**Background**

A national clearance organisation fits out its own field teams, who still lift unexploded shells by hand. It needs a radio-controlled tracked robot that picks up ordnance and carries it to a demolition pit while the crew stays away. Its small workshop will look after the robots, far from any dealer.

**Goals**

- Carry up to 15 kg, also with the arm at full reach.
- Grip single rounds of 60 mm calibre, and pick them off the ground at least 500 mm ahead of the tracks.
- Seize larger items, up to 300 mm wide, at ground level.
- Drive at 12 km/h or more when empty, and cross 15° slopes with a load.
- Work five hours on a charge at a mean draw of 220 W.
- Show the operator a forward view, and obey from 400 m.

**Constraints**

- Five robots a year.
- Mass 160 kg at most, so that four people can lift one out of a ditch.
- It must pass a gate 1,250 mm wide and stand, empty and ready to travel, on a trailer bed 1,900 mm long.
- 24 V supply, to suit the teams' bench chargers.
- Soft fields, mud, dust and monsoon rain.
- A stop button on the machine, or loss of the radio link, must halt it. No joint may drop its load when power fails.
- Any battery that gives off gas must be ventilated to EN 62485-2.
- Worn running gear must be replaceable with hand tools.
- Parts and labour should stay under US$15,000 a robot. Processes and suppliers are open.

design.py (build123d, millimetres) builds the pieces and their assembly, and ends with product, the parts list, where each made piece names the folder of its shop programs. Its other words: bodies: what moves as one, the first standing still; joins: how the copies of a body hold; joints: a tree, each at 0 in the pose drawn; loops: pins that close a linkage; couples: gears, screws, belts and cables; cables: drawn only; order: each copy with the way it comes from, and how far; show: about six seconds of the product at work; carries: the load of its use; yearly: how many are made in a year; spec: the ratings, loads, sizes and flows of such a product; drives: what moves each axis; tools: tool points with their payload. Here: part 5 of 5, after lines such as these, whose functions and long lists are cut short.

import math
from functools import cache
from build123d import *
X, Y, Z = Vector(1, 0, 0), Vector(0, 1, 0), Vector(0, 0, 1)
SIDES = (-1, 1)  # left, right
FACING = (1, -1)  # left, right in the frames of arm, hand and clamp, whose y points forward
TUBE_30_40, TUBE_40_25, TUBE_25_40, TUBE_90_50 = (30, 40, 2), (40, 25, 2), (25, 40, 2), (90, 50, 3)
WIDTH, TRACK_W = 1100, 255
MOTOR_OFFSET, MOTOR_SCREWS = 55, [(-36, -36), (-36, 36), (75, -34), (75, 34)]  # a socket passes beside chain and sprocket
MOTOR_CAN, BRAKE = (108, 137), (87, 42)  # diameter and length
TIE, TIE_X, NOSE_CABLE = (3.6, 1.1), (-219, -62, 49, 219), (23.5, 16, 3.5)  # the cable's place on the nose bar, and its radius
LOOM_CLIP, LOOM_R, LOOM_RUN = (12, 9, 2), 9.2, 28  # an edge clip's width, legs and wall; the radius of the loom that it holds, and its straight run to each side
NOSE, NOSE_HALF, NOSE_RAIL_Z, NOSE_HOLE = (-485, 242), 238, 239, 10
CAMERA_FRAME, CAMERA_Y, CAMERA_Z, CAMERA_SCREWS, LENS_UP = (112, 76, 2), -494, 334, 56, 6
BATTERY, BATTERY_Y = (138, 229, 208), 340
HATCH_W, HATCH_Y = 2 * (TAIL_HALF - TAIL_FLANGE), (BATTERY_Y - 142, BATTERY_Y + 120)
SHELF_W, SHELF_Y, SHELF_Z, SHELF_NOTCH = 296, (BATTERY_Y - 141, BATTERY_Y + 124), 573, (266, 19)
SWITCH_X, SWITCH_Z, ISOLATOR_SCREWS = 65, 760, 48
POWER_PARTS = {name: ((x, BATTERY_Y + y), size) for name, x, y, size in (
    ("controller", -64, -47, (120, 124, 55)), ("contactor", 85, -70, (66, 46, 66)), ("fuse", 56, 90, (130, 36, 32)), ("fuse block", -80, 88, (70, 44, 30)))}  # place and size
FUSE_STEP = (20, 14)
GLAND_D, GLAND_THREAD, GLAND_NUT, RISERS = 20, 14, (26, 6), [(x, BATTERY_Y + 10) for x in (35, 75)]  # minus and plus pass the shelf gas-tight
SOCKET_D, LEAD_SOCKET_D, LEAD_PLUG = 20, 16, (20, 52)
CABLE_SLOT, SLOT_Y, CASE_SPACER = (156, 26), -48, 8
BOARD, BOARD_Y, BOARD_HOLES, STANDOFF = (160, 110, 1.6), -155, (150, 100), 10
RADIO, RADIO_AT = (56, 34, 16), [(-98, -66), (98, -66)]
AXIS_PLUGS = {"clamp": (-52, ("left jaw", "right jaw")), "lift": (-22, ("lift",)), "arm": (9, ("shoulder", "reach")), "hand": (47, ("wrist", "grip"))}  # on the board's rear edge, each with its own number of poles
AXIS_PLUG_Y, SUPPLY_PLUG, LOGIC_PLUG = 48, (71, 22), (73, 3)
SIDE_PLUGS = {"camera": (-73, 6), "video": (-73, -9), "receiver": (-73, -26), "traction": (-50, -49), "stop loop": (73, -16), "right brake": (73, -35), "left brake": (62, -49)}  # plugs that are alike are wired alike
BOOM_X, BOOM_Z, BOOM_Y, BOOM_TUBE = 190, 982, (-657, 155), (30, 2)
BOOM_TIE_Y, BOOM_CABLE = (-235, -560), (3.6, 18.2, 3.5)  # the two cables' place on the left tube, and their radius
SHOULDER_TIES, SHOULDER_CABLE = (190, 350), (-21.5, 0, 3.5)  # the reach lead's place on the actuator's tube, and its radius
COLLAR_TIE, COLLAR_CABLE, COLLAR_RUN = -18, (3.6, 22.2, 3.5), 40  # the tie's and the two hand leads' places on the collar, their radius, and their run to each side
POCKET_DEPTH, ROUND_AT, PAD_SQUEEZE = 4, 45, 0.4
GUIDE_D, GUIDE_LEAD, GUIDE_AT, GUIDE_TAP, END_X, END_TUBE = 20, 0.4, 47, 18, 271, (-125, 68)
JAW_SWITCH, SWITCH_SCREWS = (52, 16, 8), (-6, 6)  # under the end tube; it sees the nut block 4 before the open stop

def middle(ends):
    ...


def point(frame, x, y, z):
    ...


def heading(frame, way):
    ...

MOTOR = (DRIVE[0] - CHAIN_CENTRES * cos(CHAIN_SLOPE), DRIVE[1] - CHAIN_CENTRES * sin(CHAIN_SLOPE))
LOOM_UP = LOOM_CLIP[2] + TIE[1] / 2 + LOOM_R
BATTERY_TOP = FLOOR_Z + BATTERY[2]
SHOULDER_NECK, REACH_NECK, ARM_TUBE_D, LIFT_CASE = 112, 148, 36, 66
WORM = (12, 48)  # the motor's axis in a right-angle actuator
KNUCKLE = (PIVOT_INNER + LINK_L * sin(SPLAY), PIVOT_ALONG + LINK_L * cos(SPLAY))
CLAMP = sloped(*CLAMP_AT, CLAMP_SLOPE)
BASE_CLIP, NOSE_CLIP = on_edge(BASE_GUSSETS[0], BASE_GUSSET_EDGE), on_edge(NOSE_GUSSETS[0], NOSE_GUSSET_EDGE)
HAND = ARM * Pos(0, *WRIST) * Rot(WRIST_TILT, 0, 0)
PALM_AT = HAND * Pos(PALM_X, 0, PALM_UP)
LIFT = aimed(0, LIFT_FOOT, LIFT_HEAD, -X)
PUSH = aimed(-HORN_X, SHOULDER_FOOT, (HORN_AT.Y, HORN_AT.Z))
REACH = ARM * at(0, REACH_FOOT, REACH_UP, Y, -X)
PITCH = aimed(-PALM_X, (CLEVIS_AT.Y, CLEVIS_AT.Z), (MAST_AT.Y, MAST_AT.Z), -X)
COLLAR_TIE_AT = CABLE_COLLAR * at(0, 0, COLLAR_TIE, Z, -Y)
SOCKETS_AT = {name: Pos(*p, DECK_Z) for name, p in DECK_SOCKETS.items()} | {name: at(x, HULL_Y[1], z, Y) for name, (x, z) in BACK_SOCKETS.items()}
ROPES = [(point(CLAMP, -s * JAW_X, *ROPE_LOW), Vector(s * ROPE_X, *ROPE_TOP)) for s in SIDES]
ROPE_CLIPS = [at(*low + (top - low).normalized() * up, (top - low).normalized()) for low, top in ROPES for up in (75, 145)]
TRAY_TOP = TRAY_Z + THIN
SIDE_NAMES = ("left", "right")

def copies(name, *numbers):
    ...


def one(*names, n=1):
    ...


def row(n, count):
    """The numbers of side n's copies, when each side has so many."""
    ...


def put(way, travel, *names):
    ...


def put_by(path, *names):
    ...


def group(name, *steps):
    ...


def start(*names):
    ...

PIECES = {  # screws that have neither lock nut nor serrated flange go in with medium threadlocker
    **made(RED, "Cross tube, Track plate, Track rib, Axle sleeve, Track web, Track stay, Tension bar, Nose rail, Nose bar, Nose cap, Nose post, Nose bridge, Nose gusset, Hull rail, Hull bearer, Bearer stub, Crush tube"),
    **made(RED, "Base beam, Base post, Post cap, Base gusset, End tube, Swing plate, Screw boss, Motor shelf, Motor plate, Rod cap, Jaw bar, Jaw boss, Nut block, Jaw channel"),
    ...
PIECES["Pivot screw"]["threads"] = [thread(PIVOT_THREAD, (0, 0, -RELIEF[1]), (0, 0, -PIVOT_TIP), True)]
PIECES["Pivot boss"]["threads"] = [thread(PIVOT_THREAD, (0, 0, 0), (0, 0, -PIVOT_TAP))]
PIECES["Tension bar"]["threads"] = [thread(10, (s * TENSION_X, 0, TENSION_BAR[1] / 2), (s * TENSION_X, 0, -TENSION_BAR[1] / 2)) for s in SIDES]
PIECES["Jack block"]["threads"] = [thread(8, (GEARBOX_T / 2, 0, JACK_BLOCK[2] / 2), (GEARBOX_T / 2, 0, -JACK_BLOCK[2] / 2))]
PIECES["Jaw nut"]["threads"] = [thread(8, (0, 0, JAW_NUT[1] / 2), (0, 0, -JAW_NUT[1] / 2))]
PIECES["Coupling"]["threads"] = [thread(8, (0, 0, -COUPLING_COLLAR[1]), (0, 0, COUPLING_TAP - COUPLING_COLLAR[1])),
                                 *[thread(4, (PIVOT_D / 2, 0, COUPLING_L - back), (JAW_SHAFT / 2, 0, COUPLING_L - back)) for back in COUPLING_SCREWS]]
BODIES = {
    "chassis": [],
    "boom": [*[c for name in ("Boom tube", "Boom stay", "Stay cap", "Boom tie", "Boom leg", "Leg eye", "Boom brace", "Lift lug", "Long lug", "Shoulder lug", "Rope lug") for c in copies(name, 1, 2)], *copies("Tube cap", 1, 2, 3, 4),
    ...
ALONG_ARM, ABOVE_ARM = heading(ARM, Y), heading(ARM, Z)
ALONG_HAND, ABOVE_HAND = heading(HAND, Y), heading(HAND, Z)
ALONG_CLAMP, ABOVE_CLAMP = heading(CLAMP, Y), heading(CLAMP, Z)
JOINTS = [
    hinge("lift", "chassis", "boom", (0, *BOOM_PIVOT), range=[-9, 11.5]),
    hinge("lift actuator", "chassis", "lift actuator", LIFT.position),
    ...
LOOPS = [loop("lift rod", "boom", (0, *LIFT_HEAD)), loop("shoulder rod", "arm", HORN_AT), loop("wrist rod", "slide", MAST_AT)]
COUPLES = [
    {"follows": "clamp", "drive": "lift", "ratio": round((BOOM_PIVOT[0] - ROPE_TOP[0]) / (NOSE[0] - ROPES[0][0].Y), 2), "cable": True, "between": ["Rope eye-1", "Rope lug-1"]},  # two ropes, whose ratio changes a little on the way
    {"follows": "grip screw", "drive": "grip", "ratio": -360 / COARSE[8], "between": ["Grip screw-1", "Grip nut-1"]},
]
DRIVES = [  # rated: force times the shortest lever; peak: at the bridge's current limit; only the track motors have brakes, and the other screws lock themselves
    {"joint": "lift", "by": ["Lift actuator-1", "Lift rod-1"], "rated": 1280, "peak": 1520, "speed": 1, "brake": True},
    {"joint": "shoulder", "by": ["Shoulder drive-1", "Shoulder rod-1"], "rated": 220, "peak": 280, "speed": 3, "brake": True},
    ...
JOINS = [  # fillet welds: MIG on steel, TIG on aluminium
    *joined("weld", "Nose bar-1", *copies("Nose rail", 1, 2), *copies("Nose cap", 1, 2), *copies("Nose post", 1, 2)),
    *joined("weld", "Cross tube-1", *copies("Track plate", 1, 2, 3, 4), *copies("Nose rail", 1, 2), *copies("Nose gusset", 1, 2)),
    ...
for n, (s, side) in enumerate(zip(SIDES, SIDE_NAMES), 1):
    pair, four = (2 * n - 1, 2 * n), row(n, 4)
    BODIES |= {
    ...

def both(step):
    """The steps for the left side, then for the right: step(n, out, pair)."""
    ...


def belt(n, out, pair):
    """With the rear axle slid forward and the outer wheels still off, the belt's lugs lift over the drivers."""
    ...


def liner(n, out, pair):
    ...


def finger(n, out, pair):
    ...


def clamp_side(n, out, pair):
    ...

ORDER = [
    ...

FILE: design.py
    group("shelf", start("Power shelf-1"), put(Y, 30, "Box back-1"), put(Y, 30, "Outlet visor-1"), put(-Z, 20, copies("Clinch nut", *range(19, 27))), put(-Z, 110, "Well seal-1"),
          put(Z, 20, copies("Cable gland", 1, 2)), put(-Z, 20, copies("Gland nut", 1, 2)), put(Z, 100, one("Traction controller", "Contactor", "Main fuse", "Fuse block")),
          put(Z, 100, copies("Power screw", *range(1, 9))), put(Y, 30, "Stop button-1", copies("Vent plug", 1, 2)), put(-Y, 30, "Stop contacts-1", copies("Vent nut", 1, 2)), put(-Y, 60, "Isolator-1"),
          put(Y, 30, copies("Isolator screw", 1, 2)), put(-Y, 30, "Charge socket-1"), put(Y, 30, "Socket nut-1"), put(Z, 270, "Box seal-1")),
    put(Z, 200, "@shelf"),  # it is wired in the open, and the hood goes over it last
    group("hood", start("Box half-1"), put(X, 60, "Box half-2"), put(-Y, 30, "Box front-1")), put(Z, 400, "@hood"), put(Z, 400, copies("Box screw", 1, 2, 3, 4)),
    group("boom base", start("Base beam-1"), put(-Z, 20, copies("Boom foot", 1, 2)), put(Z, 40, copies("Base post", 1, 2)), put(Z, 20, copies("Post cap", 1, 2)), both(lambda n, out, pair: [put(out, 70, f"Base gusset-{n}"), put(out, 45, f"Pivot boss-{n}")])),
    put(Z, 400, "@boom base"), put(Z, 100, copies("Foot screw", 1, 2, 3, 4)),
    group("tray", start("Board tray-1"), put(Z, 20, copies("Standoff", 1, 2, 3, 4)), put(Z, 20, "Controller board-1"), put(Z, 20, one("Receiver", "Video transmitter")), put(Z, 30, copies("Board screw", *range(1, 9)))),
    put(Z, 300, "Case base-1"), put(Z, 160, copies("Tray spacer", 1, 2, 3, 4)), put(Z, 200, "@tray"), put(Z, 160, copies("Case screw", 1, 2, 3, 4)), put(Z, 200, one("Case lid", "Case reflector", "Case lock"), copies("Reflector screw", 1, 2)),
    put(-Y, 120, one("Lift actuator", "Lift rod")), put(-X, 60, "Eye pin-1"), put(-Y, 30, "Large clip-1"),
    group("boom", start(*one("Front bar", "Rear bar")), put(-Z, 30, "Lift bar-1"), put(Z, 60, copies("Lift lug", 1, 2), copies("Long lug", 1, 2)), put(Z - Y, 60, copies("Shoulder lug", 1, 2), copies("Rope lug", 1, 2)),
          both(lambda n, out, pair: [put(out, 40, f"Boom tube-{n}"), put(-Y, 20, f"Tube cap-{pair[0]}"), put(Y, 20, f"Tube cap-{pair[1]}"), put(-Z, 40, f"Boom leg-{n}"), put(-Z, 40, f"Boom stay-{n}"),
                                     put(-Y, 20, f"Stay cap-{n}"), put(out, 30, f"Boom brace-{n}"), put(-out, 30, f"Leg eye-{n}"), put(-out, 25, copies("Pivot ring", n, n + 2))]),
          both(lambda n, out, pair: [put(-out, 25, copies("Pivot bush", n, n + 2)), put(out, 15, f"Rope bush-{pair[1]}")])),
    put(Z, 450, "@boom"), put(-X, 50, "Pivot screw-1"), put(X, 50, "Pivot screw-2"), put(-X, 60, "Eye pin-2"), put(Y, 30, "Large clip-2"),
    put(Z, 120, one("Shoulder drive", "Shoulder tube", "Shoulder cap", "Shoulder rod")), put(-X, 60, "Eye pin-3"), put(Y, 30, "Large clip-3"),
    group("slide", start("Slide tube-1"), both(lambda n, out, pair: [put(out, 20, f"Wrist fork-{n}"), put(out, 20, f"Packer-{n}")]), put(-ALONG_ARM, 650, "Saddle-1"), put(ABOVE_ARM, 40, "Mast-1")),
    *both(finger), *both(liner),
    *both(lambda n, out, pair: [group(f"cheek {n}", start(f"Arm cheek-{n}"), put(out, 45, f"Pivot boss-{n + 2}"), put(out, 45, f"Trunnion pad-{n}"))]),  # the boss is welded to the cheek from behind, and dressed flush
    group("palm", start("Palm plate-1"), put(ABOVE_HAND, 40, copies("Clevis lug", 1, 2)), put(ALONG_HAND, 30, "Clevis web-1")),
    group("hand", start("Back plate-1"), put(ABOVE_HAND, 30, "Palm block-1", copies("Palm post", 1, 2)), put(-ABOVE_HAND, 40, copies("Neck cheek", 1, 2)), put(X, 20, "Wrist bush-1"), put(-X, 20, "Wrist bush-2"),
          put(ABOVE_HAND, 30, copies("Link pin", 1, 2, 3, 4)), put_by([ALONG_HAND * -56, ABOVE_HAND * 60], "Grip motor-1", "Grip screw-1"), put(ALONG_HAND, 90, copies("Grip motor screw", 1, 2)), put(ALONG_HAND, 60, "Grip nut-1"),
          put(ABOVE_HAND, 30, "@finger 1"), put(ABOVE_HAND, 30, "@finger 2"), put(ALONG_HAND, 60, copies("Pull link", 1, 3)),
          put(ABOVE_HAND, 30, copies("Pull pin", 1, 2, 3, 4)), put(ABOVE_HAND, 30, copies("Pull link", 2, 4)),  # the pins drop onto the back plate, and the palm plate shuts them in
          put(ABOVE_HAND, 40, "@palm"), put(ABOVE_HAND, 30, copies("Palm screw", 1, 2, 3, 4))),
    group("wrist actuator", start(*one("Wrist actuator", "Wrist cap", "Wrist rod")), put(heading(PITCH, Z), 270, "Cable collar-1"), put(-X, 20, "Collar screw-1")),
    group("arm", start("Arm tube-1"), put(-X, 30, "@cheek 1"), put(X, 30, "@cheek 2"),
          put(ABOVE_ARM, 30, copies("Arm strap", 1, 2), "Horn web-1"), put(-X, 60, "Horn lug-1"), put(-X, 30, "Short lug-1"),
          both(lambda n, out, pair: [put_by([out * -3, ALONG_ARM * 180], f"@liner {n}"), put(out, 20, f"Grease screw-{n}")]), put(ALONG_ARM, 600, "@slide"), put(ABOVE_ARM, 50, "Rod block-1"),
          put(-ALONG_ARM, 640, one("Reach drive", "Reach tube", "Reach cap", "Reach rod")), put(-X, 30, "Reach bolt-1"), put(X, 30, "Reach bolt-2"),
          put(ALONG_ARM, 80, "@hand"), put(ABOVE_ARM, 60, "Wrist spacer-1"), put(-X, 80, "Wrist pin-1"), put(-ALONG_ARM, 30, "Large clip-4"),
          put(ABOVE_ARM, 80, "@wrist actuator"), put(X, 40, one("Clevis pin", "Mast pin")), put(ABOVE_HAND, 30, copies("Small clip", 1, 2))),
    put(ABOVE_ARM, 250, "@arm"), put(-X, 50, "Pivot screw-3", "Horn pin-1"), put(X, 50, "Pivot screw-4"), put(-ALONG_ARM, 30, "Large clip-5"),
    *both(clamp_side),
    group("clamp", start(*copies("Guide rod", 1, 2)),
          both(lambda n, out, pair: [put(out, 130, f"@jaw {n}"), put(out, 250, f"@jaw screw {n}"), put(out, 120, f"@clamp end {n}"), put(out, 20, copies("Rod cap", *pair)), put(out, 40, copies("Rod screw", *pair)),
                                     put(out, 130, one("Jaw gear case", "Jaw gear cover", "Jaw motor", "Jaw motor shaft", n=n)), put(out, 45, copies("Gear case screw", *row(n, 4))), put(ALONG_CLAMP, 30, copies("Small set screw", *pair))])),
    put(-Y, 200, "@clamp"), put_by([X * -60, Z * 100], "Pivot screw-5"), put_by([X * 60, Z * 100], "Pivot screw-6"),  # with the tracks on, a ring spanner backs these out the 19 that frees the clamp
    put(-Y, 40, copies("Rope clip", 1, 2, 3, 4)), {"put": copies("Cable tie", 1, 2, 3, 4) + copies("Boom tie", 1, 2) + copies("Shoulder tie", 1, 2) + one("Collar tie"), "in_place": "tied"},
    put(heading(BASE_CLIP, Y), 12, "Base clip-1"), put(heading(NOSE_CLIP, Y), 12, "Nose clip-1"),
    put(Z, 20, copies("Lead plug", 1, 2, 3, 4)), put(Y, 20, copies("Lead plug", 5, 6, 7, 8)), *both(belt),
    put(ALONG_HAND, 120, "Practice round-1"),
]


def on(body, *corners, frame=Location(), bend=80):
    """Corners of a cable's way on one body; each is rounded over bend at most."""
    return [(body, point(frame, *p), bend) for p in corners]


def strand(corners, a, b):
    """One strand of a bundle that follows corners, (a, b) off its middle."""
    runs = [(q[1] - p[1]).normalized() for p, q in zip(corners, corners[1:])]
    side, shifted = X, []
    for (body, p, bend), come, go in zip(corners, runs[:1] + runs, runs + runs[-1:]):
        way = (come + go).normalized()
        side = (side - way * side.dot(way)).normalized()
        shifted.append((body, p + side * a + way.cross(side) * b, bend))
    return shifted


def cable(d, finish, *legs):
    corners, stations = [c for leg in legs for c in leg], []
    runs = [q[1] - p[1] for p, q in zip(corners, corners[1:])]
    room = [run.length if k in (0, len(runs) - 1) else run.length / 2 for k, run in enumerate(runs)]
    cuts = [0, *[min(c[2], a, b) for c, a, b in zip(corners[1:], room, room[1:])], 0]
    for (a, p, _), (b, q, _), run, before, after in zip(corners, corners[1:], runs, cuts, cuts[1:]):
        way = run.normalized()
        if run.length > before + after + d:
            stations += [(a, p + way * before, way), (b, q - way * after, way)]
        else:
            stations.append((a if after else b, p + run * (before / (before + after)), way))
    return {"d": d, "finish": finish, "through": [[body, [round(v, 1) for v in p], [round(v, 3) for v in way]] for body, p, way in stations]}


BOARD_TOP = TRAY_TOP + STANDOFF + BOARD[2]
GAP_Y = middle((HATCH_Y[0], SHELF_Y[0] + SHELF_NOTCH[1]))  # cables rise into the power box in front of the well's wall
GREY, WHITE, LIVE, RETURN = "grey plastic", "white plastic", "red plastic", "black rubber"


def from_board(plug, *corners):
    x, y = plug
    return on("chassis", (x, BOARD_Y + y, BOARD_TOP + 7), (x, BOARD_Y + y, corners[0][2]), *corners, bend=30)


def through_slot(plug, x, high, low, row_y=SLOT_Y + 6):
    return from_board(plug, (x, row_y, high), (x, row_y, low))


def harness(name, plug, x, high=545, row_y=SLOT_Y - 6):
    """From the board down into the hull, and on to the back of a lead's socket."""
    before, end = [point(SOCKETS_AT[name], 0, 0, -back) for back in (60, 14)]
    return cable(7, GREY, through_slot(plug, x, high, before.Z, row_y), on("chassis", before, end, bend=40))


def from_plug(name, straight):
    return on("chassis", (0, 0, LEAD_PLUG[1]), (0, 0, LEAD_PLUG[1] + straight), frame=SOCKETS_AT[name], bend=40)


def into_box(x, low, high, end, over=None):
    """Under the deck to the power box, up in front of the shelf and on to a terminal."""
    return on("chassis", (x, GAP_Y, low), (x, GAP_Y, high), over or (*end[:2], high), end, bend=55)


def stud(name, side):
    (x, y), size = POWER_PARTS[name]
    return x + side * size[0] / 4, y, SHELF_Z + size[2] + 14


def terminal(k):
    """The traction controller's terminals, from the left: signals, left motor, right motor, plus, minus."""
    (x, y), size = POWER_PARTS["controller"]
    return x + 18 * (k - 2), y + size[1] / 2 + 9, SHELF_Z + 22


def above(place, z):
    return *place[:2], z


def pole(x, y, toward):
    return x * BATTERY[0] / 2 + 9 * toward[0], BATTERY_Y + y * 85 + 9 * toward[1], BATTERY_TOP + 6.5


def rope(side, low, top, clips):
    """A wire rope with a swaged eye at the boom and a clipped eye at the jaw."""
    down, jaw = (low - top).normalized(), f"{side} jaw"
    return cable(4, WHITE, on("boom", top + down * 70 + X * 2, top + X * 15, top - X * 15, top + down * 70 - X * 2), on(jaw, (-2, 0, 20), frame=clips[1], bend=20), on(jaw, (-2, 0, -20), frame=clips[0], bend=20),
                 on(jaw, low - X * 15, low + X * 15), on(jaw, (2, 0, -20), frame=clips[0], bend=20), on(jaw, (2, 0, 20), frame=clips[1]))


def jaw_lead(s):
    y, z = NOSE[0] + NOSE_CABLE[0], NOSE[1] + NOSE_CABLE[1]
    return on("chassis", (-100 - 5 * s, -445, 410)) + on("chassis", (-100 - 5 * s, y, z), (s * 240, y, z), (s * 272, y + 6, z + 22), bend=30) + on("clamp", (-s * END_X, -150, 36), (-s * END_X, -90, 40), (-s * END_X, -46, 55), frame=CLAMP)


def switch_lead(s):
    """It joins the jaw motor's lead where that enters the motor."""
    x, z = END_X + 36, -(TUBE_40_25[0] + JAW_SWITCH[2]) / 2
    return cable(3, RETURN, on("clamp", (s * (END_X + 12.5), 0, z), (s * x, 0, z), (s * x, -70, z), (s * x, -70, 55), (s * (END_X + 8), -46, 55), frame=CLAMP, bend=20))


def hand_lead(s):
    """Up the boom's left leg, along its left tube, and in a loop to the hand."""
    tied = [(s * BOOM_CABLE[0] - BOOM_X, y, BOOM_Z + BOOM_CABLE[1]) for y in (-140, -592 - s * 4)]
    collar = on("wrist actuator", *[(-s * COLLAR_CABLE[0], COLLAR_CABLE[1], z) for z in (COLLAR_RUN, -COLLAR_RUN)], frame=COLLAR_TIE_AT)
    return from_plug("wrist" if s > 0 else "grip", 60) + strand(HAND_RISE, 3.7 * s, 0) + on("boom", *tied, bend=26) + strand(HAND_LOOM, 3.7 * s, 0) + collar


def fuse_stud(k, side):
    """The fuse block's ways, from the left: drive, logic, charge; the rear studs face the battery."""
    (x, y), size = POWER_PARTS["fuse block"]
    return x + (k - 1) * FUSE_STEP[0], y + side * FUSE_STEP[1], SHELF_Z + size[2] + 14


def jumper(d, a, b, high):
    return cable(d, LIVE, on("chassis", a, above(a, high), above(b, high), b, bend=25))


def charge_lead(finish, s, end):
    cup = (s * 5.5, SHELF_Y[1] - 13.5, SWITCH_Z)
    return cable(4, finish, on("chassis", end, above(end, 715), (cup[0], 405, SWITCH_Z), cup, bend=25))


def front_lead(name, a, b):
    """From the hull's back, over the deck and round the case to the nose."""
    return from_plug(name, 35 - 2 * b) + strand(FRONT_LOOM, a, b)


FRONT_LOOM = (on("chassis", (-215, 270, 500)) + on("chassis", (0, LOOM_UP, LOOM_RUN), (0, LOOM_UP, -LOOM_RUN), frame=BASE_CLIP)
              + on("chassis", (-190, 50, 535), (-181, -75, 500), (-178, -170, 485), (-160, -325, 440)) + on("chassis", (-LOOM_RUN, LOOM_UP, 0), (LOOM_RUN, LOOM_UP, 0), frame=NOSE_CLIP))
UPPER_LOOM = on("chassis", (-55, 82, 680), (-55, 82, 770)) + on("boom", (-60, -110, 870), (-75, -225, 955))
HAND_RISE = on("chassis", (-150, 82, 640)) + on("boom", (-217, 85, 740), (-217, 70, 910), (-213, -40, 1010))
HAND_LOOM = (on("boom", (-44, -592, 1020), (-44, -690, 1020))
             + on("arm", (-44, -780, 1032), (-44, -790, 1120), (-40, -880, 1120), (-42, -890, 1020), (-65, -845, 900)) + on("wrist actuator", (-110, -945, 895), (-108, -975, 1000), (-80, -935, 1048)))
ISOLATOR_Y, STOP_Y = SHELF_Y[1] - 54, SHELF_Y[1] - 44
COIL = (POWER_PARTS["contactor"][0][0] + POWER_PARTS["contactor"][1][0] / 2, POWER_PARTS["contactor"][0][1], SHELF_Z + 45)

CAN = (MOTOR[0] + MOTOR_OFFSET, MOTOR[1])

# Supply rails
#   battery   24 V, 55 Ah: two 12 V batteries in series, main fuse 250 A, isolator 300 A; 35 mm2 silicone cores
#   drive     24 V, behind the contactor (250 A): traction controller, 184 A rated and 240 A peak; and by a 20 A fuse in the block, 4 mm2 cores and a 30 A plug the board's bridges, 18.8 A with all at their limits
#   logic     24 V, behind the isolator, by a 5 A fuse in the block and 1 mm2 cores: the converters for 12 V 1 A (camera, video, jaw sensors) and 5 V 1 A (processor, receiver, other sensors)
#   stop      24 V 2.2 A, from the logic rail by a 3 A fuse on the board and the stop button's first contact: both brakes and the coils of contactor and precharge relay; rolling motors cannot feed it
#   precharge 2.5 A at first, from the logic rail by a relay and 10 ohms on the board into the drive rail, and back along the board's drive lead to the traction controller's capacitors
#   charge    28.8 V 8 A from a bench charger, by the socket and a 10 A fuse in the block, ahead of the isolator; 2.5 mm2 cores
# Loads, drivers and cables
#   track motors, 92 A each        traction controller, channels 1 and 2, with a speed loop on the Hall sensors; 3 x 16 mm2 silicone and 5 sensor cores each; serial line and enable from the board
#   track brakes, 1 A each         stop rail and one low-side switch with a diode; 2 x 0.5 mm2 each; they stop the robot at 0.6 g, so with a load or the arm out the processor allows 0.5 m/s, too little to tip it
#   contactor, 0.2 A               to arm, the processor sees the drive rail 3 V or more under the battery, precharges it to within 2 V (1 s at most), closes the contactor and only then enables the controller and lifts the brakes
#                                  a drive rail that doesn't fall after a stop means a welded contact: the processor reports it and arms no more
#   lift 3 A, shoulder 2.5 A, reach 3 A, wrist 2 A, grip 0.8 A, jaws 2 A each
#                                  board, one DRV8245 bridge each (32 milliohm), which limits and reports its current; 2 x 1 mm2 and 4 sensor cores each, by a coded socket on the hull
#   positions                      the four actuators have end switches and a multi-turn potentiometer geared to the screw; grip and jaws have an encoder, each jaw a switch at its open end, and the grip is homed shut at low current
#                                  encoders and switches have open collectors; the board pulls each line up to its own supply, filters it and clamps it at 5.1 V; the jaws' 12 V lines are also divided down and buffered
#                                  from these the processor keeps the ranges, keeps the hand off the clamp, and lowers speed and ramps as the arm reaches out
#   stop button, 2 NC              the first contact cuts the stop rail, the second the traction controller's enable; 6 x 0.5 mm2
#   watchdog and latch             a timer on the board, fed by the processor while the radio link holds; its lapse or the stop button clears a latch that drops contactor, brakes and bridges until the operator arms it anew
#   camera 2 W, video 4 W          board, 12 V and video signal; receiver: board, 5 V and serial line
CABLES = [
    *[rope(side, *ends, ROPE_CLIPS[2 * k:2 * k + 2]) for k, (side, ends) in enumerate(zip(SIDE_NAMES, ROPES))],
    cable(12, RETURN, on("chassis", pole(-1, -1, (1, 0)), pole(1, -1, (-1, 0)))),
    cable(12, LIVE, on("chassis", pole(1, 1, (0, -1)), (*RISERS[1], BATTERY_TOP + 10), (*RISERS[1], 680), above(stud("fuse", -1), 680), stud("fuse", -1), bend=42)),
    cable(12, LIVE, on("chassis", stud("fuse", 1), above(stud("fuse", 1), 705), (70, 320, 735), (10 - SWITCH_X, 320, SWITCH_Z), (10 - SWITCH_X, ISOLATOR_Y, SWITCH_Z), bend=55)),
    cable(12, LIVE, on("chassis", (-10 - SWITCH_X, ISOLATOR_Y, SWITCH_Z), (-10 - SWITCH_X, 275, SWITCH_Z + 10), above(stud("contactor", -1), SWITCH_Z + 10), stud("contactor", -1))),
    cable(12, LIVE, on("chassis", stud("contactor", 1), above(stud("contactor", 1), 712), above(terminal(3), 712), terminal(3), bend=55)),
    cable(12, RETURN, on("chassis", pole(-1, 1, (1, 0)), (*RISERS[0], BATTERY_TOP + 12), (*RISERS[0], 670), above(terminal(4), 670), terminal(4), bend=42)),
    *[cable(16, RETURN, on("chassis", (s * 125, CAN[0] + MOTOR_CAN[0] / 2, CAN[1]), (s * 125, 20, CAN[1])), into_box(terminal(k)[0], CAN[1], 700, terminal(k))) for s, k in zip(SIDES, (1, 2))],
    *[cable(d, finish, through_slot((plug[0], plug[1] + step), x, high, low, row_y), into_box(x, low, top, end)) for d, finish, plug, step, x, row_y, high, low, top, end in (
        (5, LIVE, SUPPLY_PLUG, -3.6, 72, SLOT_Y - 6, 555, 410, 790, fuse_stud(0, -1)), (5, RETURN, SUPPLY_PLUG, 3.6, 64, SLOT_Y - 6, 548, 410, 735, terminal(4)),
        (3, LIVE, LOGIC_PLUG, -2, 73, SLOT_Y, 566, 402, 742, fuse_stud(1, -1)), (3, RETURN, LOGIC_PLUG, 2, 68, SLOT_Y, 562, 402, 727, terminal(4)))],
    *[jumper(d, source, fuse_stud(k, 1), high) for k, (d, source, high) in enumerate(((5, stud("contactor", 1), 726), (3, stud("contactor", -1), 696), (4, stud("fuse", 1), 650)))],
    charge_lead(LIVE, -1, fuse_stud(2, -1)), charge_lead(RETURN, 1, terminal(4)),
    cable(7, GREY, through_slot(SIDE_PLUGS["stop loop"], 48, 580, 394), into_box(115, 394, SWITCH_Z, (SWITCH_X, STOP_Y, SWITCH_Z + 10), (SWITCH_X, 345, SWITCH_Z + 10))),
    cable(5, GREY, on("chassis", (SWITCH_X, STOP_Y, SWITCH_Z - 10), (SWITCH_X, 375, SWITCH_Z - 10), (142, 315, 690), (142, *COIL[1:]), COIL)),
    cable(5, GREY, through_slot(SIDE_PLUGS["traction"], -35, 590, 400), into_box(terminal(0)[0], 400, 700, terminal(0))),
    *[cable(5, GREY, through_slot(SIDE_PLUGS[f"{side} brake"], s * 58, 570 - s * 22, CAN[1]), on("chassis", (s * 58, CAN[0] + BRAKE[0] / 2, CAN[1]))) for s, side in zip(SIDES, SIDE_NAMES)],
    *[cable(3, RETURN, from_board(SIDE_PLUGS[name], (x, y - 70, high), (x, y - 12, high), (x, y - 12, TRAY_TOP + RADIO[2]))) for name, high, (x, y) in zip(("receiver", "video"), (550, 602), [(x * 1.1, y) for x, y in RADIO_AT])],
    harness("camera", SIDE_PLUGS["camera"], -70, 560, SLOT_Y + 6),
    *[harness(name, (x + step, AXIS_PLUG_Y), x + step) for x, names in AXIS_PLUGS.values() for name, step in zip(names, (-5, 5) if names[1:] else (0,))],
    cable(5, GREY, front_lead("camera", -4, 4), on("chassis", (-40, -415, 420), (0, -425, CAMERA_Z - 6), (0, CAMERA_Y, CAMERA_Z - 6))),
    *[cable(7, GREY, front_lead(f"{side} jaw", 4 * s, -4), jaw_lead(s)) for s, side in zip(SIDES, SIDE_NAMES)],
    *[switch_lead(s) for s in FACING],
    cable(7, GREY, front_lead("lift", 4, 4), on("chassis", (-75, -450, 430)), on("lift actuator", (75, 0, LIFT_CASE + 14), (30, 0, LIFT_CASE + 14), frame=LIFT)),
    cable(7, GREY, from_plug("shoulder", 60), strand(UPPER_LOOM, 3.7, 0), on("shoulder actuator", (-22, -50, 60), (-22, -22, 60), frame=PUSH)),
    cable(7, GREY, from_plug("reach", 60), strand(UPPER_LOOM, -3.7, 0), on("shoulder actuator", (-40, -25, 95), (*SHOULDER_CABLE[:2], 160), (*SHOULDER_CABLE[:2], 385), frame=PUSH, bend=30),
          on("arm", (-85, -690, 1195), (-70, -690, 1115), (-50, -770, 1175), (-36, -700, 1305), (-8, -640, 1385)), on("arm", (-5, WORM[0] + 23, WORM[1]), frame=REACH)),
    cable(7, WHITE, hand_lead(1), on("wrist actuator", (50, 20, 36), (19, 20, 28), frame=PITCH)),
    cable(7, WHITE, hand_lead(-1), on("hand", (58, 8, 52), (58, 58, 52), (6, 54, 52), (6, 54, 17), frame=HAND)),
]

product = {
    "name": "Tracked bomb recovery robot",
    "yearly": 5,  # a workshop lot
    "pieces": PIECES,
    "bodies": BODIES,
    "joins": JOINS,
    "joints": JOINTS,
    "loops": LOOPS,
    "couples": COUPLES,
    "drives": DRIVES,
    "tools": [{"on": "Palm plate-1", "at": list(point(PALM_AT, 0, KNUCKLE[1] + ROUND_AT, 0)), "payload_kg": 15}],
    "carries": [{"on": [name], "newtons": 75} for name in copies("Finger", 1, 2)],
    "cables": CABLES,
    "order": ORDER,
    "show": [
        {"move": {"left track": 240, "right track": 240}, "seconds": 0.8},
        {"move": {"left jaw": 110, "right jaw": 110}, "seconds": 0.8},
        {"move": {"lift": 10, "shoulder": 30, "wrist": 45}, "seconds": 1.3},
        {"move": {"left track": 600, "right track": 480, "reach": 300}, "seconds": 1},
        {"move": {"lift": -1.2, "shoulder": -20, "wrist": 0, "reach": 450, "left jaw": 0, "right jaw": 0}, "seconds": 1.4},
        {"move": {"shoulder": -34}, "seconds": 0.4},
        {"move": {"grip": 8}, "seconds": 0.4},
        {"move": {"round": 36}, "seconds": 0.2},
    ],
    "spec": {"size": [WIDTH, None, None], "grams": 160000, "volts": 24, "watts": 220, "run_hours": 5},
}
